**Hand-over after the visit: six-axis painting arm**

The customer builds robot arms and sells them to makers of paint cells. Their users spray furniture and small metal goods by hand and can't find painters. They want a floor-mounted six-axis industrial robot arm that carries an automatic spray gun, and handles parts when the gun is off. Volume is 1,500 a year.

**Work**
- 6 kg at the flange, centre of mass within 50 mm of the flange's centre. Reach to the wrist centre is 1,373 mm, as existing cells are laid out for it.
- Turns at least 300° on its base. With the gun on, the wrist bends at least 90° either way.
- First three axes at least 130°/s, wrist axes at least 350°/s.
- Returns to a taught point within ±0.2 mm at the flange.
- If an axis overruns at full speed, a cheap spare may be lost, but no main piece.

**Fits**
- Riser plate 450 mm long and 350 mm wide, four M16 threads on a 260 mm square at its middle. Fixed sockets stay within the plate; plugs may overhang.
- Tool face to ISO 9409-1-40-4-M6.
- The users' gun has four hoses: three of 8 mm and one of 6 mm. Its paint regulator rides on the arm, with at most 2 m of hose to the gun.
- 200 V servo cabinet, about 1 kW on average, with two cables that end in size 10B plugs of 42 contacts. Air at 6 bar.

**Surroundings**
- Overspray and wiping down: IP54, 0 to 45 °C. Paint is water-based, and the cell is not an explosion zone.
- At most 155 kg complete with gun, for the users' hoist.

**Money and shop**
- Works cost under €15,000 without cabinet.
- The customer has a good machine shop, but can't grind gear teeth or nitride.

# The design

**What the reach and the load ask**

I split the reach into a 150 mm offset, a 600 mm lower arm and a forearm 615 mm long, set 100 mm above the elbow: 150 + 600 + √(615² + 100²) = 1,373 mm. Two nearly equal links fold well, so the gun can also work close to the base.

The worst static case is the arm stretched level. I estimate 18 kg for the lower arm, 20 for the elbow, 12 for the forearm and 4 for the wrist. About the shoulder axis (J2) that gives (18×0.3 + 20×0.6 + 12×1.0 + 4×1.22 + 6×1.37) × 9.81 ≈ 420 N m. The elbow (J3) sees about 117 N m. Bending the wrist (J5) takes 6 × 9.81 × 0.15 = 8.8 N m, plus the wrist's own imbalance.

**One lower arm, and a closed one**

A fork round the elbow would load the arm evenly, but needs a second leg and a second set of bearings. I use one arm on the left side. Its middle lies about 152 mm from the forearm's plane, so the 42 kg beyond it twist it with 412 N × 0.152 m = 63 N m.

An open channel under a screwed cover is easier to cast. At half height, with 7 to 12 mm walls, its torsion constant is about 0.1 × 10⁶ mm⁴, and it would twist some 15 mrad over 600 mm. The same walls closed into a box give about 4.4 × 10⁶ mm⁴ and 0.3 mrad. So the arm is a cored box. Four windows in its outer wall carry the core and give access to the wires, and cost some of that stiffness.

**Wires through the joints, hoses outside**

Loops of cable outside the joints collect paint and catch on work. I run the wires through the axes instead, so the three main reducers are hollow, with a tube of 25 mm bore through each and the motor 66.25 mm beside it. At J1 the braided harness twists 170° over 372 mm, or 457° a metre. J3 is the worst, at an estimated 590° a metre on the stretch along its axis, still to be tested. At J5 the lead to the last motor lies in two and a half loose turns round a 48 mm drum.

The paint hoses can't follow. The four would nearly fill the 20 mm bore at J5 and leave no room for that lead. They run along a boom on the elbow and rise over the wrist in a free loop. The regulator also sits on the elbow: on the pedestal its hose would be too long, and on the forearm it would roll with J4. Regulator to gun is 295 + 100 + 1,140 = 1,535 mm.

**Three main joints from one set of parts**

Each main joint has a 22-tooth pinion, an 84-tooth centre gear and a 36:1 cycloidal reducer: 137.5:1 in all. Pinion, gear, bearing and tube seal are the same at all three, which helps the cost.

- J1: 3.5 N m × 137.5 = 481 N m before losses; I rate it 410. With about 55 kg m² stretched out, and some 8 more for the motor's rotor as the joint feels it, the 1,000 N m peak reaches 150°/s in 0.17 s.
- J2: the motor gives 660 N m before losses, so the reducer's 490 N m is the limit, against 420 needed. The brake holds 8 × 137.5 = 1,100 N m.
- J3: 196 N m at the reducer, against 117.

At 150, 160 and 170°/s the motors turn at 3,440, 3,670 and 3,890 rpm, within their 4,000.

J2 has 70 N m to spare, which is only 12 kg at the elbow. So every casting beyond the shoulder is A356 aluminium, and the shoulder too, to save weight on the hoist. The pedestal loads no motor, and is grey iron, which is cheap and stiff.

**A wrist without ground gears**

Strain-wave units at J4, J5 and J6 would have little play, but would add two costly bought units. The cost aim settles it: only J6 has one, at 50:1, where there is no room for a gear train. J4 has two spur stages, 60.6:1, and J5 three, 70:1. They are rated 45 and 23 N m, and J6 13 N m. The motors run at 4,040 to 4,670 rpm of their 5,000 at 400, 400 and 520°/s.

Unground teeth must be cut thin to take up distortion from hardening, and that leaves play. The last wheel of J4 and of J5 therefore has a thin twin, which five springs turn against the pinion's other flanks. At 64 N a spring that holds 64 × 5 × 0.050 = 16 N m at J4 and 64 × 5 × 0.032 = 10 N m at J5. Earlier meshes keep their play. At J5 the second mesh has 0.12 mm at 42 mm radius, or 0.57 mrad after the last 5:1; with the first mesh it is 0.70 mrad, or 0.07 mm at the flange. At J1 the input mesh leaves 0.14 / 52.5 / 36 = 0.074 mrad, or 0.11 mm at full stretch.

The forearm turns on a steel spindle in two angular contact bearings about 72 mm apart, of which the front one carries roughly 117 / 0.072 = 1.6 kN. Eight M6 hold the forearm from outside, so it comes off with the gear room shut.

**Stops that bend**

A hard stop would pass the blow to a casting. J1 to J3 meet soft S355 pins, 20 mm thick, with a urethane sleeve for slow touches. J1 stretched out carries ½ × 55 × 2.62² ≈ 190 J. The pin yields at 355 × 20³ / 6 = 473 N m, so it bends 0.4 rad, or 23°, and is then renewed. The motor's rotor adds about 3°.

More than a full turn at J4 and J6 would need trailing stops. I give them plain ones, and 330° each. At J4 an 8 mm S355 pin in the forearm's flange meets a lug on the gear lid at 169°. With 6 kg on the bent wrist, and the motor's rotor, it carries ½ × 0.37 × 6.98² ≈ 9 J. It yields at 355 × 8³ / 6 = 30 N m, so it bends 0.3 rad, or 17°. At J6 the same pin sits in the gun's bracket and meets a hard pin on the J6 housing at 170°, with about 1 J. The stop comes off with the bracket, and J6 may then turn 360° either way, as long as no hose or wire passes it. A gripper that has one needs the same pin in its own bracket, and keeps to the 330°.

J5 has a hard pin in a groove of the wrist body. The gun's bracket would meet the forearm at about 116°, so the groove ends at 113°.

**Castings and covers at 1,500 a year**

The large housings need sand cores, which rules out pressure die casting, so they are sand cast. Hollow covers and the gear lid draw from a metal mould, so they are gravity die cast. The aluminium castings that carry load arrive in T6 and are then machined. Cable brackets and flat covers are laser cut.

The covers over motors and cables lie on 1 mm nitrile gaskets squeezed to 0.8 mm. The J4 lid sits metal to metal on sealant, as the spindle's bearing preload passes through that joint.

**Building and servicing**

Reducers, tubes and motors go into the shoulder first. It is lowered on the pedestal and screwed from below. The lower arm follows, then the elbow with the forearm on it, then the main harness, J6 drive, panel and covers. Reamed holes on both sides of each joint take a gauge for the zero position. The cells that keep the encoder counts are changed from behind, with the cabinet on.

**Check against the brief**

- Load: motors and reducers hold it at full stretch, 420 of 490 N m at J2; strength of gears and castings to be tested. Reach: met, 1,373 mm.
- Base turn: met, 340° for 300°. Wrist bend with gun: met by the joint, ±110° for ±90°; the stop at 113° comes before the gun's bracket meets the forearm. The limit still to be set for the hoses must leave those 90°.
- Speeds: met, 150°/s or more at the main axes, for 130, and 400°/s or more at the wrist, for 350.
- Repeatability ±0.2 mm: to be tested. The J5 springs have little in hand over a full 6 kg load: 10 N m against 8.8 and the wrist's own imbalance. That imbalance has to be worked out, and stiffer springs fitted if it passes 1.2 N m.
- Overrun: to be tested at all six axes. J1 to J4 and J6 have pins that bend, J5 a hard one. It passes the blow to the forearm and the wrist body, both main pieces: ½ × 6 × 0.15² × 6.98² ≈ 3 J from the load alone. What the pin's hole and the groove bear must be worked out; if that is too little, J5 needs a pin that bends too.
- Riser plate: met. With its long side fore and aft, the sockets end 201 mm behind its middle, where it reaches 225; the foot is 310 mm square, within 350, and its four 18 mm holes lie on 260 mm.
- Tool face: met, four M6 on a 40 mm circle, a 25 mm recess and a 6 mm pin hole. Regulator hose: met, 1.54 m of the 2 m allowed. Gun hoses: met, three of 8 mm and one of 6 mm are drawn.
- Cabinet: 200 V and plugs met, with 39 of 42 power contacts used; average power to be tested.
- Air at 6 bar, IP54 and 0 to 45 °C: to be tested.
- Mass: met, 140 kg with gun, under the 155 kg limit.
- Cost: not costed, so the €15,000 isn't shown; bought units, castings and shop hours must be priced before release.

These weak spots stay open. Unground gears will be louder than ground ones. Harness and gun hoses are wearing parts; with J4 to J6 all at their ends, the hoses bend and twist more than they bear for long. One that bursts can hurt whoever teaches the arm, so before release with the gun, the controller must limit these three axes together, to what the hoses stand in a flexing test under pressure; that costs some poses. Folded right back, the boom passes the shoulder with 2 mm to spare. Casting tolerance and the boom's flexing under the hoses must be added up; if they use that up, J3 has to end sooner with the boom on. Some combinations of J2 and J3 bring the wrist to the shoulder or pedestal, so the controller needs a zone round both that the wrist can't enter; it has yet to be set up, and isn't in the model. The common limit on J4 to J6 is missed so far: the hoses have yet to be tested and the limit worked out from that, and the model doesn't have it.

design.py (build123d, millimetres) builds the pieces and their assembly, and ends with product, the parts list, where each made piece names the folder of its shop programs. Its other words: bodies: what moves as one, the first standing still; joins: how the copies of a body hold; joints: a tree, each at 0 in the pose drawn; couples: gears, screws, belts and cables; order: each copy with the way it comes from, and how far; show: about six seconds of the product at work; stands: false if it is held, hung or bolted down; mounted: what a wall, door or bench holds; yearly: how many are made in a year; spec: the ratings, loads, sizes and flows of such a product; drives: what moves each axis; tools: tool points with their payload; harnesses: wires and cables with their ends, holds and runs, cut to length; tolerances: datums, sizes and fits that matter, by piece. Part 1 of 5:

FILE: design.py
"""Six-axis industrial robot arm, 6 kg at 1,373 mm, with a paint spray gun.

Castings are drawn in their link's frame (x forward, y left, z up, lower arm upright, forearm level).
Drive parts are drawn along z, in the frame of their joint.
"""
import math
from functools import cache
from typing import NamedTuple

from build123d import *


# ---------------------------------------------------------------- axes
J2_AHEAD, J2_HIGH, ARM_LENGTH, ELBOW_RISE, FOREARM_LENGTH, FLANGE_REACH = 150, 450, 600, 100, 615, 100
POSE = {"J1": 15, "J2": -31, "J3": -9, "J4": 0, "J5": 12, "J6": 0}
# With the gun on, or a gripper with a hose or wire, which needs the same J6 stop pin. Without either J6 has no stop and nothing to tear,
# and the controller lets it turn 360 degrees either way
RANGES = {"J1": (-170, 170), "J2": (-90, 160), "J3": (-77.5, 237.5), "J4": (-165, 165), "J5": (-110, 110), "J6": (-165, 165)}

# ---------------------------------------------------------------- shop standards
DRAFT, LEAD_IN, CORE_PRINT = 1.2, 0.5, 25
SLIP, PILOT_PLAY, TIGHT, BEARING_GRIP = 0.03, 0.1, 0.03, 0.01
# The flanks stay as hobbed, for want of a gear grinder. So teeth are cut thinner: by the housing's error, and, for each mm of
# pitch diameter, by what the quench adds at most in size and out of round
BACKLASH, QUENCH_ALLOWANCE = 0.03, 0.0006
O_RING_CORD, O_RING_GROOVE = 2, (2.7, 1.55)
GASKET = 0.5  # oil-proof paper, drawn unsqueezed
RUBBER, SQUEEZED, SPONGE, SPONGE_GAP = 1, 0.8, 1.5, 1  # the covers' seals, free and fitted
SEAL_CONE = (1.75, 3.5)  # ISO 6194 lead-in, which opens a seal's lip: a side, long
PITCH = {3: 0.5, 4: 0.7, 5: 0.8, 6: 1, 8: 1.25, 10: 1.5, 12: 1.75, 16: 2}
CLEARANCE = {3: 3.4, 4: 4.5, 5: 5.5, 6: 6.6, 8: 9, 10: 11, 16: 18}
COUNTERBORE = {3: 6.5, 4: 8, 5: 10, 6: 11, 8: 15, 10: 18, 16: 34}
CAP_HEAD = {3: (5.5, 2.5), 4: (7, 3), 5: (8.5, 4), 6: (10, 5), 8: (13, 6), 10: (16, 8), 16: (24, 14)}  # across, key
BUTTON_HEAD = {4: (7.6, 2.2, 2.5), 5: (9.5, 2.75, 3)}  # across, high, key
KEYS = {8: (2, 2, 1.2), 11: (4, 4, 2.5), 14: (5, 5, 3), 42: (12, 8, 5)}  # DIN 6885, by shaft: wide, high, sunk


def point(axis, level, u=0, v=0):
    """The point at this level along an axis; u and v are the other two of x, y, z."""
    return {"x": (level, u, v), "y": (u, level, v), "z": (u, v, level)}[axis]


def facing(way, level, spot=(0, 0)):
    """A place on a face that looks this way ("+x", "-y", ...)."""
    return Plane(point(way[1], level, *spot), point(way[1], 0, 1), point(way[1], int(way[0] + "1"))).location


def places(way, level, spots):
    return [facing(way, level, spot) for spot in spots]


def polar(radius, angle, centre=(0, 0)):
    return centre[0] + radius * math.cos(math.radians(angle)), centre[1] + radius * math.sin(math.radians(angle))


def circle_of(count, across, start=0, centre=(0, 0)):
    return [polar(across / 2, start + 360 * k / count, centre) for k in range(count)]


def corners_of(wide, high, centre=(0, 0)):
    return [(centre[0] + a * wide / 2, centre[1] + b * high / 2) for a, b in ((1, -1), (1, 1), (-1, 1), (-1, -1))]


def slab(u0, u1, v0, v1, r):
    """A rounded rectangle as an outline: circles (u, v, radius), anticlockwise, that a belt is drawn round."""
    return [(u1 - r, v0 + r, r), (u1 - r, v1 - r, r), (u0 + r, v1 - r, r), (u0 + r, v0 + r, r)]


def inset(outline, by):
    return [(u, v, r - by) for u, v, r in outline]


def on_rim(outline, by, picks):
    """Spots this far inside an outline, each given by the number of a circle and an angle on it."""
    return [polar(outline[k][2] - by, angle, outline[k]) for k, angle in picks]


class Holes(NamedTuple):
    """Like holes; each place is a mouth, with z out of the metal. relief: a counterbore or spot face above the mouth (across, high)."""
    name: str
    places: list
    d: float
    depth: float
    kind: str = "drilled"
    through: bool = False
    relief: tuple = ()

    def on(self, frame):
        return self._replace(places=[frame * p for p in self.places])


class Bore(NamedTuple):
    """A stepped bore: (diameter, depth from the mouth) for each step; fits: the diameters that are H7."""
    name: str
    place: Location
    steps: list
    fits: tuple = ()

    def on(self, frame):
        return self._replace(place=frame * self.place)


class Screws(NamedTuple):
    """Like screws; each place is the mouth of a thread, with z toward the head, which bears grip above it."""
    name: str
    places: list
    size: int
    length: int
    grip: float
    standard: str = "ISO4762"

    def on(self, frame):
        return self._replace(places=[frame * p for p in self.places])

    @property
    def heads(self):
        return [p * Pos(0, 0, self.grip) for p in self.places]

    def tapped(self, through=0, relief=()):
        depth = through or self.length - self.grip + 2 * PITCH[self.size]
        return Holes(self.name, self.places, self.size, depth, "tapped", bool(through), relief)

    def clear(self, sunk=0, across=0):
        relief = (across or COUNTERBORE[self.size], sunk) if sunk else ()
        return Holes(self.name, self.heads, CLEARANCE[self.size], self.grip, "drilled", True, relief)


class Turned(NamedTuple):
    """A turned blank along z from start: (diameter, z at its end) for each step outside, and a plain bore.
    cone: the end of a step that enters a lip seal, -1 for its start and 1 for the other; track: that step's number."""
    start: float
    steps: list
    bore: float = 0
    cone: int = 0
    track: int = 0

    @property
    def end(self):
        return self.steps[-1][1]


class Gear(NamedTuple):
    module: float
    teeth: int
    start: float
    end: float

    @property
    def tip(self):
        return self.module * (self.teeth + 2)

    @property
    def backlash(self):
        return round(BACKLASH + QUENCH_ALLOWANCE * self.module * self.teeth, 2)

    def centres(self, other):
        return self.module * (self.teeth + other.teeth) / 2


class Scissor(NamedTuple):
    """A wheel with a thin twin beside it. Springs in the wheel turn the twin against the pinion's other flanks, so the mesh has no play."""
    wheel: Gear
    twin: Gear
    pinion: Gear
    spring_circle: float

    @property
    def face(self):
        return facing("+z", self.wheel.end) if self.twin.end > self.wheel.end else facing("-z", self.wheel.start)

    @property
    def lead(self):
        """The angle by which the springs have turned the twin."""
        return math.copysign(math.degrees(2 * (self.wheel.backlash + self.pinion.backlash) / (self.wheel.module * self.wheel.teeth)), self.twin.end - self.wheel.end)

    @property
    def pins(self):
        """On the wheel's face, with z toward the twin; each spring lies along -y from its pin."""
        return [self.face * Rot(0, 0, 360 * k / SCISSOR_SPRINGS) * Pos(self.spring_circle / 2, 0, 0) for k in range(SCISSOR_SPRINGS)]

    def winding_hole(self, gear):
        """A pin through both holds the springs wound until the pinion is in mesh."""
        place = self.face * Rot(0, 0, 26) * Pos(self.spring_circle / 2 - 2, 0, TWIN_WIDE * (gear is self.twin))
        return Holes("winding", [place], 4, gear.end - gear.start, through=True)


class Ring(NamedTuple):
    bore: float
    outside: float
    width: float

    @property
    def seat(self):
        return self.outside - BEARING_GRIP


class Reducer(NamedTuple):
    length: float
    flange: float
    flange_at: float
    flange_thick: float
    pilot: float
    carrier: float
    case_circle: float
    case_screw: int
    case_screw_length: int
    carrier_circle: float
    carrier_screw: int


class Motor(NamedTuple):
    square: float
    pilot: float
    circle: float
    screw: int
    flange: float
    shaft: float
    shaft_length: float
    stator: float
    brake: float
    encoder: float


# ---------------------------------------------------------------- servo motors
J1_MOTOR = Motor(90, 80, 100, 6, 10, 14, 28, 112, 38, 30)
J2_MOTOR = J1_MOTOR._replace(square=100, stator=122)
J3_MOTOR = J1_MOTOR._replace(stator=76, brake=36, encoder=28)
J4_MOTOR = Motor(60, 50, 70, 5, 7, 11, 18, 68, 28, 24)
WRIST_MOTOR = Motor(40, 30, 46, 4, 5, 8, 24, 56, 24, 18)
MOTOR_PILOT, MOTOR_SCREW_LENGTH = 2.5, {4: 12, 5: 16, 6: 20}
PLUGS = {"Mini-Fit 2x3": (14.2, 10, 9), "Micro-Fit 2x3": (10.3, 7.3, 6), "DF11 2x4": (10.4, 5.4, 4.5)}  # socket: along its row, across, deep

# ---------------------------------------------------------------- J1 to J3: z = 0 is the reducer's input end, the motor lies on +x
LARGE_REDUCER = Reducer(64, 190, -30, 18, 156, 136, 174, 8, 35, 106, 10)
SMALL_REDUCER = Reducer(44, 150, -19, 17, 120, 104, 137, 6, 28, 84, 8)
REDUCER_RATIO, SPIGOT_D, SPIGOT_LENGTH = 36, 62, 4
INPUT_HUB = Turned(-13, [(69, 2)], 34)
CENTRE_TEETH, INPUT_TEETH = Gear(1.25, 84, 2, 12), Gear(1.25, 22, 1.5, 13)
MOTOR_OFFSET, MOTOR_SEAT = CENTRE_TEETH.centres(INPUT_TEETH), 31
CENTRE_BEARING, TUBE_SEAL = Ring(40, 52, 7), Ring(32, 45, 7)
GEAR_ROOM_D, GEAR_ROOM_TOP, TUBE_SEAL_AT, CENTRE_PILOT = 112, 14, 22, 44
CENTRE_GEAR = Turned(-1, [(CENTRE_PILOT - SLIP, CENTRE_TEETH.start), (CENTRE_TEETH.tip, CENTRE_TEETH.end), (43.5, GEAR_ROOM_TOP),
                          (CENTRE_BEARING.bore, GEAR_ROOM_TOP + 6.5)], INPUT_HUB.bore)
INPUT_PINION = Turned(INPUT_TEETH.start, [(INPUT_TEETH.tip, INPUT_TEETH.end), (24, 27)], J1_MOTOR.shaft)
TUBE_BORE, TUBE_FLANGE, TUBE_FLANGE_THICK = 25, 56, 4
GREASE_WAY, GREASE_DOWEL, GREASE_DOWEL_SUNK, GREASE_O_RING, DISC_ROOM_TOP = 6.8, Ring(6, 8, 10), 7, 10, -16
MOTOR_PLACE = Pos(MOTOR_OFFSET, 0, MOTOR_SEAT)
CENTRE_SCREWS = Screws("centre gear", places("+z", CENTRE_TEETH.start, circle_of(6, 61)), 4, 12, 5.5)
INPUT_SET_SCREW = Holes("set screw", [facing("-x", -12, (0, 20))], 4, 5.5, "tapped", True)

# ---------------------------------------------------------------- stops of J1 to J3: z = 0 is the mouth of the socket
# A soft steel pin takes an overrun at full speed (190 J) by bending 23 degrees, and is then renewed; its buffer takes a slow touch.
STOP_D, STOP_SOCKET, STOP_FREE, STOP_ROOM = 20, 32, 28, 32
BUFFER = Ring(16, 22, 18)
STOP_PIN = Turned(-STOP_SOCKET, [(STOP_D + TIGHT, STOP_FREE), (BUFFER.bore + 0.2, STOP_FREE + BUFFER.width)])

# ---------------------------------------------------------------- scissor gears of J4 and J5: 64 N a spring
SCISSOR_SPRINGS, SCISSOR_SLOT, SCISSOR_SLOT_DEPTH, SCISSOR_PIN, SCISSOR_FLOAT, TWIN_WIDE = 5, 6, 5.3, (4, 8), 0.2, 3
SPRING_D, SPRING_WIRE, SPRING_COILS, SPRING_FREE, SPRING_FITTED = 5, 1, 10, 20, 16
SCISSOR_SLOT_ENDS = (math.sqrt(SCISSOR_SLOT ** 2 - SPRING_D ** 2) / 2 - SPRING_FITTED - SCISSOR_PIN[0] / 2, SPRING_FREE - SPRING_FITTED)

# ---------------------------------------------------------------- pedestal
FOOT, FOOT_TOP, FOOT_PAD, PAD_HIGH, ANCHOR_PITCH = 310, 22, 58, 9, 260
COLUMN, COLUMN_CORNER, PEDESTAL_TOP, PEDESTAL_WALL = 240, 66, 222, 17
J1_SEAT, DECK_UNDERSIDE, CASE_SCREW_ROOM = 208, 190, 8
BOTTOM_SEAT, BOTTOM_THICK, BOTTOM_PLATE, BOTTOM_WINDOW = 7, 2, slab(-118, 118, -118, 118, 68), slab(-104, 104, -104, 104, 49)
COLUMN_AT_DECK, LOCATING_SPOTS = 116.5, [(143, -107), (143, 107)]
FRONT_LIFTING_SPOTS = [(-45, 202), (45, 202)]
REAR_LIFTING_SPOTS = [(-146, -68), (-146, 68)]
PANEL_AT, PANEL_THICK, REAR_BOX_WIDE, REAR_BOX_TOP = -168, 4, 188, 196
PANEL, PANEL_WINDOW = slab(-88, 88, 27, 189, 6), slab(-74, 74, 41, 175, 10)
SIDE_RECESS, RECESS_FLOOR = slab(-16, 52, 128, 160, 9), -112
J1_STOP_RADIUS, J1_STOP_SUNK = 140, 8
SOCKET_SPOTS = {"power": (25, 62), "signal": (25, 154)}
SOCKET_CUTOUT, SOCKET_FLANGE, SOCKET_PITCH = (64, 34), (93, 43), (83, 32)  # heavy-duty size 10B
BATTERY_SPOT, BATTERY_BOX, BATTERY_DEEP, BATTERY_FLANGE = (-49, 138), 36, 50, (44, 64)
CELL_D, CELL_LENGTH, CELL_PITCH = 14.5, 50.5, 16
AIR_INLET, EARTH_SPOT, BOARD_SPOT = (-49, 86), (-49, 58), (25, 108)
PEDESTAL_EARTH_SPOT, PEDESTAL_EARTH_AT = (-62, 53), -148
EARTH_STUD_LENGTH, EARTH_NUT, EARTH_WASHER, LUG_THICK = 35, (5, 8, 4.7), Ring(5.3, 10, 0.6), 1
BOARD, BOARD_THICK, BOARD_PITCH, STANDOFF = (70, 34), 1.6, (61, 25), 8

# ---------------------------------------------------------------- shoulder
J2_CENTRE = (J2_AHEAD, J2_HIGH)
J2_SEAT, SHOULDER_FACE, SHOULDER_CHEEK, SHOULDER_SEAM, SIDE_COVER_FACE = 102, 68, 88, -165, -202
SIDE_COVER_SEAT = SHOULDER_SEAM - SQUEEZED
SHOULDER_WALL, COVER_WALL, J2_FLOOR = 11, 4, 9
SEAM_LAND, SEAM_STEP, CHEEK_EDGE = 8, 2.5, 9
SHOULDER_END = [(146, 449, 92), (-8, 481, 42), (-24, 356, 26), (152, 366, 36)]
# Sections across the barrel: y, its radius, x of the back, z of the bottom, x and radius of the chin, radius of the cove between chin and barrel
SHOULDER_ROWS = [(SHOULDER_SEAM + SEAM_LAND, 93, -52, 327, 190, 38, 200), (-126, 96, -86, 317, 178, 33, 60), (-95, 98, -110, 303, 166, 28, 24), (-63, 98.7, -129, 293, 160, 25, 14),
                 (-32, 99.3, -140, 291, 158, 24, 12), (0, 100, -144, 290, 158, 24, 12), (30, 99.4, -141, 291, 157, 24, 12), (60, 98.7, -131, 292, 156, 24, 12), (SHOULDER_CHEEK, 98, -110, 294, 155, 24, 12)]
SHOULDER_SLOPE, SHOULDER_CORNERS, SHOULDER_HEEL, CHIN_BOTTOM = 6.5, (43, 28), 50, 328
SIDE_COVER_CROWN = [(136, 464, 62), (-6, 463, 30), (-20, 376, 16), (142, 372, 18)]
SPACER_HIGH, SPACER_D, TURRET_D, TURRET_TOP = 22, 196, 224, 294
BELLY = [(270, [(0, 0, 96), (14, 0, 94)]), (314, [(20, 0, 76), (86, 0, 82)]), (388, [(40, 0, 70), (140, 0, 80)])]  # from the turret up to the barrel
BELLY_ROOM = [(304, [(30, 0, 62), (76, 0, 66)]), (330, [(34, 0, 62), (104, 0, 66)]), (392, [(40, 0, 58), (142, 0, 66)])]
# The J1 motor's hood lies on a seat that falls to the rear; its outlines are drawn in that seat, the window under it from above
HATCH_AT, HATCH_SLOPE, HOOD_FRONT_HIGH, HOOD_RISE = 530, 20, 24, 15
HATCH = [(-5, 70, 14), (-84, 62, 22), (-103, 26, 44), (-99, -22, 50), (-66, -76, 46), (-42, -120, 24), (-16, -120, 14)]
HOOD_CROWN = [(-12, 60, 10), (-58, 54, 14), (-70, 24, 28), (-66, -12, 32), (-52, -40, 30), (-38, -60, 16), (-22, -62, 10)]
HATCH_WINDOW = [(-22, 52, 10), (-107, 41, 13), (-107, -41, 13), (-60, -90, 16), (-28, -90, 16)]
J1_LUG = [(7, 247, 4), (21, 264, -10), (38, 322, 8), (38, 340, 8), (-38, 340, 8), (-38, 322, 8), (-21, 264, -10), (-7, 247, 4)]
J1_LUG_BACK, J1_LUG_FRONT = 103, 150
J2_STOP_RADIUS, J2_STOP_ANGLE, J2_STOP_WALL = 112, 200, 6
SEAL_BOSS_D, SEAL_BOSS_SLOPE, SEAL_BOSS_PROUD = 96, 60, 2  # it backs the J1 tube's seal, and stands as cast above the motor's seat
BRACKET_WIDE, BRACKET_THICK, BRACKET_HIGH, LONG_BRACKET_HIGH, BRACKET_FOOT, BRACKET_HOLES = 22, 3, 80, 130, 34, (16, 28)
WAIST_BRACKET_SEAT, WAIST_TIE_HIGH, TIE_OFFSET = 70, 435, 12
STRIP_WIDE, STRIP_THICK = 16, 2
TIE_BAR_LENGTH, TIE_BAR_PITCH, TIE_SLOT, TIE_SLOT_PITCH, TIE_BRIDGE_AT = 48, 36, (9, 4), 18, 17

# ---------------------------------------------------------------- lower arm
ARM_INNER, ARM_PARTING, ARM_OUTER, ARM_COVER_THICK, ARM_WALL = 118, 127, 187, 3, 12
ARM_HUB_D, ARM_HUB_FACE, ARM_HUB_FLOOR, ARM_HEAD_D, J3_SEAT, ARM_HEAD_FLOOR = 186, 96, 120, 140, 116, 131
ARM_OUTLINE = [(0, 0, 97), (534, 335, -500), (0, ARM_LENGTH, ARM_HEAD_D / 2)]
J2_LUGS, J3_LUG = ((7, 38), (72, 103)), (-31, 1)  # angles from and to
J3_STOP_RADIUS, J3_STOP_ANGLE, J3_STOP_SUNK = 104, 245, 24
J3_STOP_SPOT = polar(J3_STOP_RADIUS, J3_STOP_ANGLE, (0, ARM_LENGTH))
# The arm is a closed box; its outer wall has windows at the hubs and ties only, which also carry the core
ARM_ROOF, ARM_WINDOWS = 180, [[(0, 0, 68)], slab(-51, 9, 212, 252, 14), slab(-54, 8, 338, 398, 14), [(0, ARM_LENGTH, 53)]]
ARM_TIES, ARM_EARTH_SPOT, ARM_TIE_LEVEL = [(-21, 232), (-22, 378)], (-40, 353), 150
ZERO_MARK, ZERO_MARK_AT = (26, 14), 72
INDEX_PLATE, INDEX_THICK, INDEX_PAD_AT, SCRIBE = (6, 24), 1, 675, (0.2, 0.3)
ARM_CAPS, CAP_HOLE = [(-42, 197), (-24, 446)], 18
ARM_COVER_SPOTS = [*on_rim(ARM_OUTLINE, 14, [(0, a) for a in (180, 230, 280, 330, 15)] + [(1, 15), (1, 2), (1, -10)] + [(2, a) for a in (0, 90, 180)]),
                   (-76, 150), (-69.5, 300), (-63, 450)]

# ---------------------------------------------------------------- elbow
J4_CENTRE = (0, ELBOW_RISE)
J4_INPUT_TEETH, J4_FIRST_TEETH = Gear(0.8, 16, 37.5, 46), Gear(0.8, 114, 38, 45)
J4_PINION_TEETH, J4_OUTPUT_TEETH = Gear(1, 16, 45, 65.5), Gear(1, 136, 47, 62)
J4_TWIN_TEETH = J4_OUTPUT_TEETH._replace(start=J4_OUTPUT_TEETH.end, end=J4_OUTPUT_TEETH.end + TWIN_WIDE)
J4_SCISSOR = Scissor(J4_OUTPUT_TEETH, J4_TWIN_TEETH, J4_PINION_TEETH, 100)  # 16 N m
J4_LAY_ANGLE, J4_MOTOR_ANGLE = 200, 104
J4_LAY = polar(J4_PINION_TEETH.centres(J4_OUTPUT_TEETH), J4_LAY_ANGLE, J4_CENTRE)
J4_MOTOR_SPOT = polar(J4_INPUT_TEETH.centres(J4_FIRST_TEETH), J4_MOTOR_ANGLE, J4_LAY)
GEAR_CASE, GEAR_CASE_WALL = [(*J4_CENTRE, 87), (-84, 124, 42), (*J4_LAY, 64)], 15
BULKHEAD = [(28, 132, 54), (-68, 146, 40), (-122, 122, 30), (-120, 6, 20), (-92, -46, 20), (62, -46, 20)]
BULKHEAD_THICK, GEAR_CASE_FLOOR, LID_AT, LID_THICK, NOSE_END, NOSE_D = 16, 32, 68, 13, 98, 122
ELBOW_BACK, ELBOW_WALL_OUTER, ELBOW_BOSS_D, ELBOW_BOSS_FACE = -136, 82, 176, 114
ELBOW_KNEE, ELBOW_COVER_KNEE = -88, [(28, 122, 54), (-72, 136, 40), (-110, 127, 30), (-117, 7, 20), (-91, -41, 20), (62, -41, 20)]
ELBOW_COVER_BACK = [(28, 100, 54), (-72, 119, 40), (-102, 119, 30), (-112, 8, 20), (-90, -36, 20), (62, -36, 20)]
ELBOW_POCKET = [(-24, 84, 12), (-24, 160, 12), (-86, 154, 12), (-115, 138, 12), (-115, 68, 12)]
ELBOW_POCKET_FLOOR = [(-25, 85, 12), (-25, 132, 12), (-86, 126, 12), (-114, 112, 12), (-114, 69, 12)]
TUNNEL_BORE, TUNNEL_END = 54, -91
WEDGE = [(BULKHEAD_THICK - 4, [(40, -47, 14), (40, 30, 14), (-108, 30, 14), (-120, 4, 14), (-93, -47, 14)]),
         (38, [(42, -46, 12), (42, 30, 12), (-88, 30, 12), (-96, 0, 12), (-80, -46, 12)]), (64, [(46, -34, 8), (46, 30, 8), (2, 30, 8), (0, 0, 8), (6, -34, 8)])]
WEDGE_ROOM = [(-10, slab(-104, 36, -43, 12, 12)), (14, slab(-103, 35, -42, 11, 12)), (31, slab(-90, 34, -41, 10, 12)), (53, slab(-8, 33, -33, 9, 12))]
EQUIPMENT_PAD, PAD_TOP, PAD_LENGTH = slab(-43, 43, 160, 200, 6), 190, 63
ELBOW_BOSS_SEAM, ELBOW_BOSS_CREST, J3_LUG_BACK, AIR_OUTLET = 88, 102, 94, (-72, 106)
J4_FRONT_BEARING, J4_REAR_BEARING, J4_LAY_BEARING = Ring(50, 80, 16), Ring(40, 68, 15), Ring(10, 26, 8)
J4_FRONT_SEAL, J4_REAR_SEAL, LOCKNUT = Ring(60, 85, 8), Ring(50, 62, 7), Ring(40, 58, 9)
J4_FRONT_BEARING_AT, J4_REAR_SEAL_AT, J4_HUB_AT, FOREARM_ROOT, SPINDLE_PITCH = 72, 20, 28, 108, 1.5
FOREARM_PILOT, ROOT_FLANGE_D, ROOT_FLANGE_THICK, ROOT_COLLAR_D = Ring(28, 44, 5), 114, 12, 89
ROOT_FLANGE_FRONT = FOREARM_ROOT + ROOT_FLANGE_THICK
J4_OUTPUT_WHEEL = Turned(J4_HUB_AT, [(56, J4_OUTPUT_TEETH.start), (J4_OUTPUT_TEETH.tip, J4_OUTPUT_TEETH.end)], 42)
SPINDLE_SEATS = [ring.bore + BEARING_GRIP for ring in (J4_REAR_BEARING, J4_OUTPUT_WHEEL, J4_FRONT_BEARING)]
J4_SPINDLE = Turned(-11, [(LOCKNUT.bore, 4.5), *zip(SPINDLE_SEATS, (J4_HUB_AT + 0.5, J4_OUTPUT_TEETH.end, J4_FRONT_BEARING_AT + J4_FRONT_BEARING.width)),
                          (J4_FRONT_SEAL.bore, NOSE_END + 1), (ROOT_FLANGE_D, FOREARM_ROOT)], 24, cone=-1, track=4)
SPINDLE_THREAD_END, SPINDLE_KEY_AT, SPINDLE_KEY_LENGTH = 2, 45.5, 32
J4_TWIN = Turned(J4_TWIN_TEETH.start, [(J4_TWIN_TEETH.tip, J4_TWIN_TEETH.end), (58, J4_FRONT_BEARING_AT - SCISSOR_FLOAT)], J4_FRONT_BEARING.bore + 0.05)
SHIM = 0.5  # gauged from behind and lapped before the rear bearing goes in: it sets the preload of the spindle's bearings
J4_SLEEVE = Turned(J4_REAR_BEARING.width + SHIM, [(J4_REAR_SEAL.bore, J4_HUB_AT)], J4_REAR_BEARING.bore + 0.05, cone=-1)
J4_FIRST_WHEEL = Turned(35, [(26, J4_FIRST_TEETH.start), (J4_FIRST_TEETH.tip, J4_FIRST_TEETH.end)], 13)
J4_LAYSHAFT = Turned(24.5, [(J4_LAY_BEARING.bore, GEAR_CASE_FLOOR), (J4_FIRST_WHEEL.bore + TIGHT, J4_PINION_TEETH.start),
                            (J4_PINION_TEETH.tip, J4_PINION_TEETH.end), (13, LID_AT), (J4_LAY_BEARING.bore, 75.5)])
SMALL_BEARING = Ring(8, 16, 5)
# The neck behind the teeth lets a hob of up to 45 mm run out
J4_INPUT_PINION = Turned(3.5, [(22, 22), (18, 24.5), (10.5, J4_INPUT_TEETH.start), (J4_INPUT_TEETH.tip, J4_INPUT_TEETH.end), (10.5, LID_AT), (SMALL_BEARING.bore, LID_AT + 4.5)])

# ---------------------------------------------------------------- forearm: rows are x, half width, half height
FOREARM_ROWS = [(FOREARM_ROOT + 2, 43, 43), (160, 43, 43), (212, 42, 42), (264, 42, 42), (316, 42, 42), (360, 43, 42), (400, 52, 43), (440, 70, 45), (480, 82, 46)]
FOREARM_WALL = 7
FORK_GAP, FORK_THROAT, GEAR_CHEEK_FACE, CABLE_CHEEK_FACE, GEAR_COVER_FACE, CABLE_COVER_FACE = 52, 503, 95, -96, 111, -106
GEAR_COVER_SEAT, CABLE_COVER_SEAT = GEAR_CHEEK_FACE + GASKET, CABLE_CHEEK_FACE - SQUEEZED
J5_OUTPUT_TEETH, J5_PINION_TEETH = Gear(1, 90, 79, 91), Gear(1, 18, 76, 91.5)
J5_TWIN_TEETH = J5_OUTPUT_TEETH._replace(start=J5_OUTPUT_TEETH.start - TWIN_WIDE, end=J5_OUTPUT_TEETH.start)
J5_SCISSOR = Scissor(J5_OUTPUT_TEETH, J5_TWIN_TEETH, J5_PINION_TEETH, 64)  # 10 N m
J5_SECOND_TEETH, J5_FIRST_TEETH, J5_INPUT_TEETH = Gear(1, 84, 91.5, 98.5), Gear(1, 72, 76.5, 83.5), Gear(1, 24, 76, 86)
J5_CENTRE = (FOREARM_LENGTH, 0)
J5_SECOND = (FOREARM_LENGTH - J5_PINION_TEETH.centres(J5_OUTPUT_TEETH), 0)
J5_FIRST = (J5_SECOND[0] - J5_PINION_TEETH.centres(J5_SECOND_TEETH), 0)
J5_MOTOR_SPOT = (J5_FIRST[0] - J5_INPUT_TEETH.centres(J5_FIRST_TEETH), 0)
GEAR_CHEEK = [(616, -2, 58), (616, 2, 58), (561, 0, 58), (462, 0, 50), (561, 0, 58)]
CABLE_CHEEK_ROOT = [(643, -24, 31), (643, 24, 31), (561, 0, 58), (462, 0, 50), (561, 0, 58)]
CABLE_CHEEK = [(643, -23, 30), (643, 23, 30), (561, 0, 56), (478, 0, 30), (561, 0, 56)]
CHEEK_RIM, GEAR_FLOOR, GEAR_ROOF, CABLE_FLOOR, J5_MOTOR_SEAT = 11, 75, 100, -62, 62
J5_BEARING, J5_SEAL, TRUNNION_BEARING = Ring(25, 80, 12), Ring(45, 58, 7), CENTRE_BEARING
J5_SECOND_BEARING = Ring(8, 22, 7)
J5_BEARING_AT, WRIST_SIDE = GEAR_FLOOR - J5_BEARING.width, 50
J5_TWIN = Turned(GEAR_FLOOR + SCISSOR_FLOAT, [(50, J5_TWIN_TEETH.start), (J5_TWIN_TEETH.tip, J5_TWIN_TEETH.end)], 44)
J5_OUTPUT_WHEEL = Turned(WRIST_SIDE - 5, [(J5_BEARING.bore - 0.01, GEAR_FLOOR), (J5_TWIN.bore - SLIP, J5_OUTPUT_TEETH.start), (J5_OUTPUT_TEETH.tip, J5_OUTPUT_TEETH.end)])
J5_SEAL_RING = Turned(WRIST_SIDE, [(J5_SEAL.bore, J5_BEARING_AT)], J5_BEARING.bore + SLIP, cone=-1)
J5_SECOND_WHEEL = Turned(J5_SECOND_TEETH.start, [(J5_SECOND_TEETH.tip, J5_SECOND_TEETH.end)], 14)
J5_FIRST_WHEEL = Turned(J5_FIRST_TEETH.start, [(J5_FIRST_TEETH.tip, J5_FIRST_TEETH.end)], J5_SECOND_WHEEL.bore)
J5_LAYSHAFT = Turned(GEAR_FLOOR - 5, [(SMALL_BEARING.bore, GEAR_FLOOR), (10.5, J5_PINION_TEETH.start), (J5_PINION_TEETH.tip, J5_PINION_TEETH.end),
                                      (J5_FIRST_WHEEL.bore + TIGHT, GEAR_ROOF - 1), (10.5, GEAR_ROOF), (SMALL_BEARING.bore, GEAR_ROOF + 5)])
J5_INPUT_PINION = Turned(66, [(18, J5_INPUT_TEETH.start), (J5_INPUT_TEETH.tip, J5_INPUT_TEETH.end)], WRIST_MOTOR.shaft)
J5_PLATE_D, J5_MOTOR_WAY, J5_PLATE_SEAT = 74, 56, J5_MOTOR_SEAT - GASKET
J5_MOTOR_PLATE = Turned(J5_MOTOR_SEAT, [(J5_PLATE_D - SLIP, 70), (55, 74)], WRIST_MOTOR.pilot)
# The trunnion ends in a drum, round which the J6 lead is coiled. It reaches to 3 mm from the cover, so the coil can't slip off
DRUM, DRUM_FLOOR, DRUM_TIE_ANGLE, DRUM_NOTCH_ANGLE = Ring(40, 48, 34), CABLE_FLOOR - 3, 270, 220
TRUNNION = Turned(DRUM_FLOOR - DRUM.width, [(DRUM.outside, CABLE_FLOOR - 1), (43.5, CABLE_FLOOR), (TRUNNION_BEARING.bore, CABLE_FLOOR + 8), (TRUNNION_BEARING.bore - SLIP, 3 - WRIST_SIDE)], 20)
# A pin in the cable cheek runs in a groove of the wrist body, whose ends stop J5 at 113 degrees, before the gun's bracket meets the forearm
J5_STOP_RADIUS, J5_STOP_PIN, J5_GROOVE, J5_GROOVE_DEPTH, J5_GROOVE_SWEEP = 33, (8, 16), 10, 5, 111
# J4 and J6 have a soft pin each, which bends in an overrun and is then renewed. In the forearm's flange it meets a lug on the gear lid
# at 169 degrees; in the gun's bracket it meets a hard pin on the J6 housing at 170
WRIST_STOP_D, J4_STOP_LUG, J4_STOP_DEEP = 8, slab(-10, 10, ELBOW_RISE + 65, ELBOW_RISE + 81, 4), 20
WRIST_STOP_PIN = Turned(0, [(WRIST_STOP_D + TIGHT, 40)])
J6_STOP_RADIUS, J6_STOP_AT, J6_STOP_PIN, J6_STOP_DEEP, GUN_STOP_FACE, GUN_STOP_DEEP = 47, 70, (8, 20), 10, FLANGE_REACH - 9, 16

# ---------------------------------------------------------------- wrist
WRIST_BACK, WRIST_FRONT, WRIST_WIDE, WRIST_HIGH, WRIST_BOSS_D, WRIST_WALL = -94, 53, 97, 88, 82, 5
WHEEL_PILOT_DEPTH, WHEEL_BOSS_THICK, TRUNNION_BOSS_THICK = 6, 23, 11
J6_MOTOR_SEAT, J6_PLATE_FACE, J6_NOSE_END, J6_NOSE_D, J6_SPIGOT, J6_SET_SCREW_AT = 42, 63, 76, 82, 72, 56.5
J6_RATIO, J6_PILOT, J6_CASE_D, J6_CASE_FACE, J6_OUTPUT_D, J6_OUTPUT_FACE = 50, 56, 79, 83, 48, 90  # strain wave unit, size 17
FLANGE_D, FLANGE_RECESS, FLANGE_CIRCLE = 50, 25, 40  # ISO 9409-1-40-4-M6
TOOL_FLANGE = Turned(J6_OUTPUT_FACE, [(FLANGE_D, FLANGE_REACH)], FLANGE_RECESS)

# ---------------------------------------------------------------- paint equipment
GUN_BRACKET_WIDE, GUN_BRACKET_THICK, GUN_SHELF, GUN_SHELF_LENGTH, GUN_AT, GUN_AXIS = 50, 10, 66, 196, 160, 14
SUPPORT_THICK, SUPPORT_WIDE, SUPPORT_AT, REGULATOR_HIGH, REGULATOR_D = 2.5, 64, 62, 74, 92
# The boom is an angle whose web runs down to a foot on the elbow's pad. It lies left of the forearm's middle: there the fork rolls under it, the gun
# swings past it, and at the end of J3 it passes between shoulder and lower arm, with its nose turned down to clear the hub.
BOOM_THICK, BOOM_BEND, BOOM_WEB, BOOM_WIDE, BOOM_TOP, BOOM_HIGH, BOOM_END = 3, 4, SHOULDER_CHEEK + 2, 23, 228, 29, 420
BOOM_NECK, BOOM_TAB, BOOM_TAB_LENGTH, BOOM_TAB_ANGLE = 10, 15, 46, 20
BOOM_TIES, BOOM_SLOT, BOOM_SLOT_PITCH = (190, 290), (9, 3), 6
BOOM_TAB_FRAME = Pos(BOOM_END, BOOM_WEB + BOOM_WIDE - BOOM_TAB / 2, BOOM_TOP)
BOOM_TIE_PLACES = [Pos(x - BOOM_END, 0, -BOOM_THICK) * BOOM_TAB_FRAME for x in BOOM_TIES]
BOOM_FOOT = SUPPORT_WIDE / 2 + BOOM_WEB + BOOM_THICK

# ---------------------------------------------------------------- frames of the drives, each in its link
J1_DRIVE = Plane((0, 0, J1_SEAT + LARGE_REDUCER.length), (-1, 0, 0), (0, 0, 1)).location
J2_DRIVE = Plane((J2_AHEAD, J2_SEAT - LARGE_REDUCER.length, J2_HIGH), (-1, 0, 0), (0, -1, 0)).location
J3_DRIVE = Plane((0, J3_SEAT - SMALL_REDUCER.length, 0), (-1, 0, 0), (0, -1, 0)).location
J2_ON_ARM, J3_ON_ARM = Pos(-J2_AHEAD, 0, -J2_HIGH) * J2_DRIVE, Pos(0, 0, ARM_LENGTH) * J3_DRIVE * Rot(0, 0, 90)
J1_MOTOR_LEVEL, J2_MOTOR_LEVEL, J3_MOTOR_LEVEL = J1_DRIVE.position.Z + MOTOR_SEAT, J2_DRIVE.position.Y - MOTOR_SEAT, J3_DRIVE.position.Y - MOTOR_SEAT
J1_SPACER = Turned(LARGE_REDUCER.flange_at, [(SPACER_D, LARGE_REDUCER.flange_at + SPACER_HIGH)], LARGE_REDUCER.pilot)
TURRET_FACE = J1_DRIVE.position.Z + J1_SPACER.end
HATCH_SEAT = Pos(0, 0, HATCH_AT) * Rot(0, -HATCH_SLOPE, 0)
ALONG_X, ALONG_Y = facing("+x", 0), facing("+y", 0)
J4_MOTOR_PLACE, J6_MOTOR_PLACE = facing("-x", 0, J4_MOTOR_SPOT), facing("-x", J6_MOTOR_SEAT)
J5_MOTOR_FRAME, J5_MOTOR_PLACE = facing("+y", 0, J5_MOTOR_SPOT), facing("-z", J5_MOTOR_SEAT)
J5_FRAME = facing("+y", 0, J5_CENTRE)
PEDESTAL_BRACKET = facing("-z", DECK_UNDERSIDE, (22, 0))
SHOULDER_BRACKETS = [facing("-y", WAIST_BRACKET_SEAT, (TIE_OFFSET + BRACKET_THICK, WAIST_TIE_HIGH)) * Rot(0, 0, 180), facing("-y", J2_MOTOR_LEVEL, (J2_AHEAD + 15, J2_HIGH))]
ELBOW_BRACKET = facing("-x", 0, (0, ELBOW_RISE + 37)) * Rot(0, 0, -90)
FOREARM_TIE_MOUNT, ELBOW_TIE_MOUNT = facing("-y", CABLE_FLOOR, (520, 7)) * Rot(0, 0, 180), facing("-x", 0, (-95, 32)) * Rot(0, 0, -90)
ZERO_MARK_PLACE = facing("+z", ARM_LENGTH + ZERO_MARK_AT, (0, ARM_PARTING)) * Rot(0, 0, 90) * Rot(0, DRAFT, 0) * Pos(ZERO_MARK[0] / 2, 0, 0)
ARM_TIE_BARS = places("+y", ARM_TIE_LEVEL, ARM_TIES)
PANEL_BACK, BACK_PLATE_SEAT, ELBOW_COVER_EDGE = PANEL_AT - SQUEEZED, WRIST_BACK - SQUEEZED, J3_MOTOR_LEVEL - SPONGE_GAP
PANEL_FACE = PANEL_BACK - PANEL_THICK
J1_STOP = facing("+z", PEDESTAL_TOP - J1_STOP_SUNK, (-J1_STOP_RADIUS, 0))
J2_STOP_SPOT = polar(J2_STOP_RADIUS, J2_STOP_ANGLE, J2_CENTRE)
J2_STOP_RECESS = [(*J2_STOP_SPOT, STOP_ROOM / 2 + 6), (*J2_CENTRE, 70)]
J2_STOP, J3_STOP = facing("+y", SHOULDER_FACE, J2_STOP_SPOT), facing("-y", ARM_INNER + J3_STOP_SUNK, J3_STOP_SPOT)
J5_STOP = facing("-y", CABLE_FLOOR, (FOREARM_LENGTH - J5_STOP_RADIUS, 0))
J4_STOP = facing("-z", -ROOT_FLANGE_D / 2, (FOREARM_ROOT + ROOT_FLANGE_THICK / 2, 0))
J6_STOP, GUN_STOP = facing("+z", J6_NOSE_D / 2, (J6_STOP_AT, 0)), facing("-x", GUN_STOP_FACE, (0, J6_STOP_RADIUS))
FORK_INDEX = facing("+x", INDEX_PAD_AT, (FORK_GAP - 1, 0)) * Rot(0, DRAFT, 0) * Pos(2 + INDEX_PLATE[0] / 2, 0, 0)
WRIST_INDEX = facing("+x", J6_PLATE_FACE, (J6_NOSE_D / 2 + 1 + INDEX_PLATE[0] / 2, 0))


# ---------------------------------------------------------------- screws
def case_screws(r, spacer=0):
    grip = r.flange_thick + spacer
    spots = circle_of(12, r.case_circle, 15)
    return Screws("reducer case", places("-z", r.flange_at + spacer, spots), r.case_screw, r.case_screw_length + 5 * round(spacer / 5), grip)


def carrier_screws(r):
    grip, length = {10: (J1_SEAT - DECK_UNDERSIDE, 35), 8: (ARM_HEAD_FLOOR - J3_SEAT, 30)}[r.carrier_screw]
    return Screws("reducer carrier", places("-z", -r.length, circle_of(8, r.carrier_circle, 22.5)), r.carrier_screw, length, grip)


def tube_screws(r):
    return Screws("cable tube", places("-z", -r.length - SPIGOT_LENGTH, circle_of(4, 45, 45)), 4, 12, TUBE_FLANGE_THICK, "ISO7380")


def motor_screws(m):
    return Screws("motor", places("+z", 0, circle_of(4, m.circle, 45)), m.screw, MOTOR_SCREW_LENGTH[m.screw], m.flange)


def grease_port(place, depth, high):
    """A spot-faced M8 port, and the drilling from it into a gear room."""
    return [Holes("grease port", [place], 8, 11, "tapped", False, (14, high)), Holes("grease way", [place], GREASE_WAY, depth, "drilled", True)]


def carrier_port(r):
    """Where grease leaves a reducer: on the carrier's screw circle, through a hollow dowel that also clocks the carrier."""
    return facing("+z", -r.length, (0, r.carrier_circle / 2))


class Outlet(NamedTuple):
    """The drillings from a carrier's port to the outside of its casting, which lies at radius; they run sunk under the carrier's seat."""
    reducer: Reducer
    frame: Location
    radius: float
    sunk: float

    @property
    def mouth(self):
        return self.frame * facing("+y", self.radius, (0, -self.reducer.length - self.sunk))

    @property
    def socket(self):
        return Holes("grease dowel", [self.frame * carrier_port(self.reducer)], GREASE_DOWEL.outside + 0.5, self.sunk + 3.5, "flat")

    @property
    def drillings(self):
        return [Holes("grease way", [self.mouth], GREASE_WAY, self.radius - self.reducer.carrier_circle / 2 - 1), Holes("grease outlet", [self.mouth], 8, 11, "tapped")]


# The anchor screws are M16x45; the cell's floor plate, and the 22 mm of them that go into it, are left out
ANCHOR_SCREWS = Screws("anchor", places("+z", 0, corners_of(ANCHOR_PITCH, ANCHOR_PITCH)), 16, FOOT_TOP + 1, FOOT_TOP - 2)
BRACKET_SCREWS = Screws("cable bracket", places("+z", 0, [(x, 0) for x in BRACKET_HOLES]), 4, 10, BRACKET_THICK)
TIE_BAR_SCREWS = Screws("tie bar", places("+z", 0, circle_of(2, TIE_BAR_PITCH)), 4, 10, STRIP_THICK)
PANEL_SPOTS, BOTTOM_SPOTS = [(y, z) for y in (-81, 81) for z in (44, 108, 172)], corners_of(222, 84) + corners_of(84, 222)
PANEL_SCREWS = Screws("panel", places("-x", PANEL_AT, PANEL_SPOTS), 5, 12, PANEL_THICK + SQUEEZED)
BOTTOM_SCREWS = Screws("bottom plate", places("-z", BOTTOM_SEAT, BOTTOM_SPOTS), 4, 10, BOTTOM_THICK + SQUEEZED, "ISO7380")
SOCKET_SCREWS = Screws("socket", places("-x", PANEL_FACE, [p for s in SOCKET_SPOTS.values() for p in corners_of(*SOCKET_PITCH, s)]), 4, 10, 5)
BATTERY_SCREWS = Screws("battery box", places("-x", PANEL_FACE, circle_of(2, 54, 90, BATTERY_SPOT)), 4, 10, 5)
BATTERY_LID_SCREW = Screws("battery lid", [facing("-x", PANEL_FACE - 5, BATTERY_SPOT)], 4, 12, 4)
BOARD_SCREWS = Screws("board", places("+x", PANEL_FACE + STANDOFF, corners_of(*BOARD_PITCH, BOARD_SPOT)), 3, 8, BOARD_THICK)
# The earth stud is screwed through the panel and locked by a toothed washer and a nut on each side. Each lug lies on such a nut, under
# a washer and nut of its own. Pedestal and lower arm have an earth screw with a toothed washer. All these spots are kept free of paint
EARTH_STUD_SIDES = [facing("-x", PANEL_FACE, EARTH_SPOT), facing("+x", PANEL_BACK, EARTH_SPOT)]
EARTH_STUD_THREAD, EARTH_LUG_AT = Holes("earth", EARTH_STUD_SIDES[:1], 5, PANEL_THICK, "tapped", True), EARTH_WASHER.width + EARTH_NUT[2]
EARTH_SCREW = Screws("earth", [Location()], 5, 12, EARTH_WASHER.width + LUG_THICK)
PEDESTAL_EARTH, ARM_EARTH = facing("-x", PEDESTAL_EARTH_AT, PEDESTAL_EARTH_SPOT), facing("+y", ARM_TIE_LEVEL, ARM_EARTH_SPOT)
SIDE_COVER_PICKS, FIXTURE_PICKS = [(0, 0), (0, 85), (1, 140), (2, 225), (3, 280)], [(0, 40), (1, 176)]
SIDE_COVER_SPOTS, FIXTURE_SPOTS = (on_rim(SHOULDER_END, 11, picks) for picks in (SIDE_COVER_PICKS, FIXTURE_PICKS))
SIDE_COVER_SCREWS = Screws("side cover", places("-y", SHOULDER_SEAM, SIDE_COVER_SPOTS), 6, 16, 6 + SQUEEZED)
HATCH_PICKS = [(0, 45), (1, 115), (3, 178), (4, 222), (6, 320)]
HATCH_SPOTS = on_rim(HATCH, 9, HATCH_PICKS)
HATCH_SCREWS = Screws("motor cover", places("+z", 0, HATCH_SPOTS), 5, 14, 4 + SQUEEZED)

ARM_COVER_SCREWS = Screws("arm cover", places("+y", ARM_OUTER, ARM_COVER_SPOTS), 5, 12, ARM_COVER_THICK + SQUEEZED, "ISO7380")
ZERO_MARK_SCREWS = Screws("zero mark", places("+z", 0, circle_of(2, 16)), 3, 8, ARM_COVER_THICK)
LID_SPOTS = on_rim(GEAR_CASE, 8.5, [(0, -40), (0, 15), (0, 70), (1, 100), (1, 170), (2, 215), (0, -80)])
# The lid lies metal to metal, on flange sealant, as the preload of the spindle's bearings passes through this joint
LID_SCREWS = Screws("lid", places("+x", LID_AT, LID_SPOTS), 6, 20, 7)
LID_DOWEL_SPOTS = on_rim(GEAR_CASE, 8.5, [(0, 42), (2, 250)])
ELBOW_COVER_SPOTS = [(-140, 128), (-130, 8), (-98, -56), (22, -57)]
ELBOW_COVER_RIBS = [(-158, 138), (-150, 8), (-106, -74), (22, -77)]
ELBOW_COVER_SCREWS = Screws("elbow cover", places("+x", -SQUEEZED, ELBOW_COVER_SPOTS), 5, 20, 11 + SQUEEZED)
SUPPORT_SCREWS = Screws("equipment pad", places("+z", PAD_TOP, corners_of(22, 40, (29, 0))), 6, 16, BOOM_THICK + SUPPORT_THICK)
REGULATOR_SCREWS = Screws("regulator", places("-x", SUPPORT_AT, circle_of(2, 36, 0, (0, PAD_TOP + REGULATOR_HIGH))), 6, 12, SUPPORT_THICK)
# The forearm comes off from outside, and the J4 gear room stays shut
FOREARM_SCREWS = Screws("forearm", places("+z", FOREARM_ROOT, circle_of(8, 102, 22.5)), 6, 20, ROOT_FLANGE_THICK)
J4_SET_SCREW = Holes("set screw", [facing("-x", -11, (0, 11))], 4, 6, "tapped", True)
J4_PINION_BORE = Holes("motor shaft", [facing("-z", J4_INPUT_PINION.start)], J4_MOTOR.shaft, 16, "reamed")
J4_PINION_CENTRE = Holes("centre", [facing("+z", J4_INPUT_PINION.end)], 3, 3)
J4_PINION_KEYWAY = Turned(J4_INPUT_PINION.start, [(22, J4_MOTOR.shaft_length - 0.5)], J4_MOTOR.shaft)
J4_KEYWAY_RELIEF = Holes("keyway relief", [facing("+x", 11, (0, J4_PINION_KEYWAY.end))], 5, 7, through=True)  # the slotting tool runs out into it
J5_SET_SCREW = Holes("set screw", [facing("-x", -9, (0, 71))], 4, 5.6, "tapped", True)
J5_PLATE_SPOTS = circle_of(4, 65, 45)
J5_PLATE_SCREWS = Screws("motor plate", places("+z", J5_PLATE_SEAT, J5_PLATE_SPOTS), 4, 16, 8 + GASKET)
J5_BEARING_SCREWS = Screws("crossed roller bearing", places("+z", J5_BEARING_AT, circle_of(8, 70, 22.5)), 3, 14, 8.5)
# Twelve screws of class 12.9 hold 82 N m by friction, and two coiled pins from the wheel's spigot into the wrist body keep it from shifting in a crash
J5_WHEEL_SCREWS = Screws("output wheel", places("+z", WRIST_SIDE, circle_of(12, 35, 15)), 4, 50, 36)
DRIVE_PIN, DRIVE_PIN_SPOTS = Ring(3.8, 6, 20), circle_of(2, 14)
WHEEL_PIN_HOLES = Holes("drive pin", places("-z", J5_OUTPUT_WHEEL.start, DRIVE_PIN_SPOTS), DRIVE_PIN.outside, 8)
WRIST_PIN_HOLES = Holes("drive pin", places("+z", WRIST_SIDE - WHEEL_PILOT_DEPTH, DRIVE_PIN_SPOTS), DRIVE_PIN.outside, 12)
TRUNNION_SCREWS = Screws("trunnion", places("-z", TRUNNION.end, circle_of(4, 30, 45)), 4, 25, TRUNNION.end - DRUM_FLOOR, "ISO7380")
DRUM_RECESS = Bore("drum", facing("-z", TRUNNION.start), [(DRUM.bore, DRUM.width)], (DRUM.bore,))
DRUM_TIE_HOLE = Holes("tie", [Rot(0, 0, -DRUM_TIE_ANGLE) * facing("+x", DRUM.outside / 2, (0, TRUNNION.start + 16))], 5, 6, through=True)
DRUM_NOTCH = Bore("notch for the lead", facing("-z", TRUNNION.start, polar(DRUM.bore / 2 + 4, -DRUM_NOTCH_ANGLE)), [(28, 18)])
GEAR_COVER_SPOTS = [(668.5, 0), *on_rim(GEAR_CHEEK, 5.5, [(1, 75), (2, 95), (3, 125), (3, 235), (4, 265), (0, -75)])]
GEAR_COVER_SCREWS = Screws("gear cover", places("+y", GEAR_CHEEK_FACE, GEAR_COVER_SPOTS), 4, 16, 9)
GEAR_COVER_DOWEL_SPOTS = on_rim(GEAR_CHEEK, 5.5, [(1, 40), (3, 262)])
CABLE_COVER_SPOTS = on_rim(CABLE_CHEEK, 5.5, [(0, -35), (1, 35), (2, 92), (3, 180), (4, 268)])
CABLE_COVER_SCREWS = Screws("cable cover", places("-y", CABLE_CHEEK_FACE, CABLE_COVER_SPOTS), 4, 12, 4 + SQUEEZED)
TIE_MOUNT_SCREW = Screws("tie mount", [Location()], 4, 10, 3)
WRIST_CORNERS = corners_of(80, 70)
J6_HOUSING_SCREWS = Screws("J6 housing", places("+x", WRIST_FRONT, WRIST_CORNERS), 5, 16, 5)
BACK_PLATE_SCREWS = Screws("back plate", places("-x", WRIST_BACK, WRIST_CORNERS), 4, 12, ARM_COVER_THICK + SQUEEZED, "ISO7380")
J6_CASE_SCREWS = Screws("strain wave unit", places("+z", J6_NOSE_END, circle_of(12, 71, 15)), 3, 16, J6_CASE_FACE - J6_NOSE_END)
FLANGE_SCREWS = Screws("tool flange", places("+z", J6_OUTPUT_FACE, circle_of(8, 38, 22.5)), 3, 12, 6)
TOOL_SCREWS = Screws("tool", places("+z", FLANGE_REACH, circle_of(4, FLANGE_CIRCLE, 45)), 6, 16, GUN_BRACKET_THICK - 1)
TOOL_PIN_SPOT, GUN_TURN = (0, FLANGE_CIRCLE / 2), 180  # gun and bracket are drawn with z toward the shelf, which lies under the gun
GUN_SCREWS = Screws("gun", places("+z", GUN_SHELF, corners_of(50, 28, (FLANGE_REACH + GUN_AT, 0))), 5, 16, GUN_BRACKET_THICK - 1)
VENT_PORT = facing("-y", -116, (-42, 138))
# The gear rooms of J1 to J5 each have a nipple, and an outlet that is opened while grease is pumped in. At J1 to J3 the grease
# comes in on the motor's side, passes through the reducer, and leaves by the casting that holds the carrier
J1_GREASE = facing("+y", 107, (0, J1_DRIVE.position.Z + 7))
J2_GREASE = facing("+z", J2_HIGH + 96, (J2_AHEAD, J2_DRIVE.position.Y - 7))
J3_GREASE = facing("-z", -63, (-12, J3_DRIVE.position.Y - 7))
J1_OUTLET = Outlet(LARGE_REDUCER, J1_DRIVE, COLUMN_AT_DECK, 8)
J2_OUTLET, J3_OUTLET = Outlet(LARGE_REDUCER, J2_ON_ARM, ARM_HUB_D / 2, 8), Outlet(SMALL_REDUCER, J3_ON_ARM, ARM_HEAD_D / 2, 9.5)
J4_GREASE, J4_OUTLET = places("+x", LID_AT + LID_THICK - 2, [(-98, 102), (-70, 38)])
J5_GREASE, J5_OUTLET = places("+y", GEAR_COVER_FACE - 2, [(535, 26), (625, -26)])
# The wave generator's set screw is reached down a drilling, which is also J6's grease port
J6_SET_SCREW = Holes("set screw", [facing("+y", 9, (0, J6_SET_SCREW_AT))], 3, 5.5, "tapped", True)
J6_PORT = facing("+z", WRIST_HIGH / 2, (J6_SET_SCREW_AT, 0))
J6_PORT_CUTS = [Holes("grease way", [J6_PORT], 3.3, 32.8), Holes("grease port", [J6_PORT], 4, 6.5, "tapped")]


# ---------------------------------------------------------------- what is machined into each casting
def drive_seats(r, frame, mouth, spacer=0, proud=0):
    """The housing of a main joint: seats of reducer, centre gear, tube seal and motor, from its mouth at this level.
    proud: how far the boss behind the seal stands above the motor's seat."""
    pilot = r.pilot + PILOT_PLAY
    steps = [(r.flange + 2, r.flange_at)] * (mouth < r.flange_at) + [(r.pilot + 7, mouth + O_RING_GROOVE[1])] * bool(spacer) + [
        (pilot, 0), (GEAR_ROOM_D, GEAR_ROOM_TOP), (CENTRE_BEARING.seat, GEAR_ROOM_TOP + CENTRE_BEARING.width + 0.3),
        (TUBE_SEAL.outside, TUBE_SEAL_AT + TUBE_SEAL.width), (35, MOTOR_SEAT + proud)]
    reducer = Bore("reducer seat", facing("-z", mouth), [(d, z - mouth) for d, z in steps], (pilot, CENTRE_BEARING.seat, TUBE_SEAL.outside))
    motor = Bore("motor seat", MOTOR_PLACE, [(J1_MOTOR.pilot, MOTOR_PILOT + 0.5), (36, MOTOR_SEAT + 0.2)], (J1_MOTOR.pilot,))
    return [cut.on(frame) for cut in (reducer, motor, case_screws(r, spacer).tapped(), motor_screws(J1_MOTOR).on(MOTOR_PLACE).tapped())]


def carrier_seat(r, frame, sunk, *recess):
    """Where a reducer's carrier is screwed on: the pilot bore, under the steps of a recess, and spot-faced holes."""
    screws, top = carrier_screws(r), recess[-1][1] if recess else 0
    return [Bore("carrier pilot", frame * facing("+z", top - r.length), [*recess, (SPIGOT_D, top + screws.grip + sunk)], (SPIGOT_D,)), screws.on(frame).clear(sunk)]


def bearing_pocket(place, ring, play=0):
    return Bore("bearing seat", place, [(ring.seat, ring.width + play), (ring.outside - 4, ring.width + 1)], (ring.seat,))


def stop_socket(mouth, sunk=0):
    """Above a sunk socket the pin has room to bend."""
    return Bore("stop socket", mouth * Pos(0, 0, sunk), [(STOP_ROOM, sunk)] * bool(sunk) + [(STOP_D, sunk + STOP_SOCKET)], (STOP_D,))


def gauge_holes(*mouths):
    return [Holes("mastering", [facing(*mouth)], 4, 7, "reamed") for mouth in mouths]


# Mastering: a reamed hole lies on each side of every joint. At the axis's zero the two are in one plane and take the two pins of a gauge
PEDESTAL_GAUGE = gauge_holes(("+x", COLUMN_AT_DECK, (0, 206)))
SHOULDER_GAUGE = gauge_holes(("+x", J1_LUG_FRONT, (0, 254)), ("+x", J2_AHEAD + 99, (58, J2_HIGH)))
ARM_GAUGE = gauge_holes(("+x", ARM_HUB_D / 2, (110, 0)), ("-x", -ARM_HEAD_D / 2 - 0.5, (130, ARM_LENGTH)))
ELBOW_GAUGE = gauge_holes(("-x", -ELBOW_BOSS_D / 2, (ELBOW_BOSS_CREST, 0)), ("+y", 87.5, (58, ELBOW_RISE)))
FOREARM_GAUGE = gauge_holes(("+y", ROOT_FLANGE_D / 2, (FOREARM_ROOT + ROOT_FLANGE_THICK / 2, 0)), ("+z", 61, (FOREARM_LENGTH, 60)))
WRIST_GAUGE = gauge_holes(("+z", 44.5, (0, 38)))
J6_HOUSING_GAUGE, FLANGE_GAUGE = gauge_holes(("+y", J6_NOSE_D / 2, (70, 0))), gauge_holes(("+x", FLANGE_D / 2, (0, FLANGE_REACH - 5)))
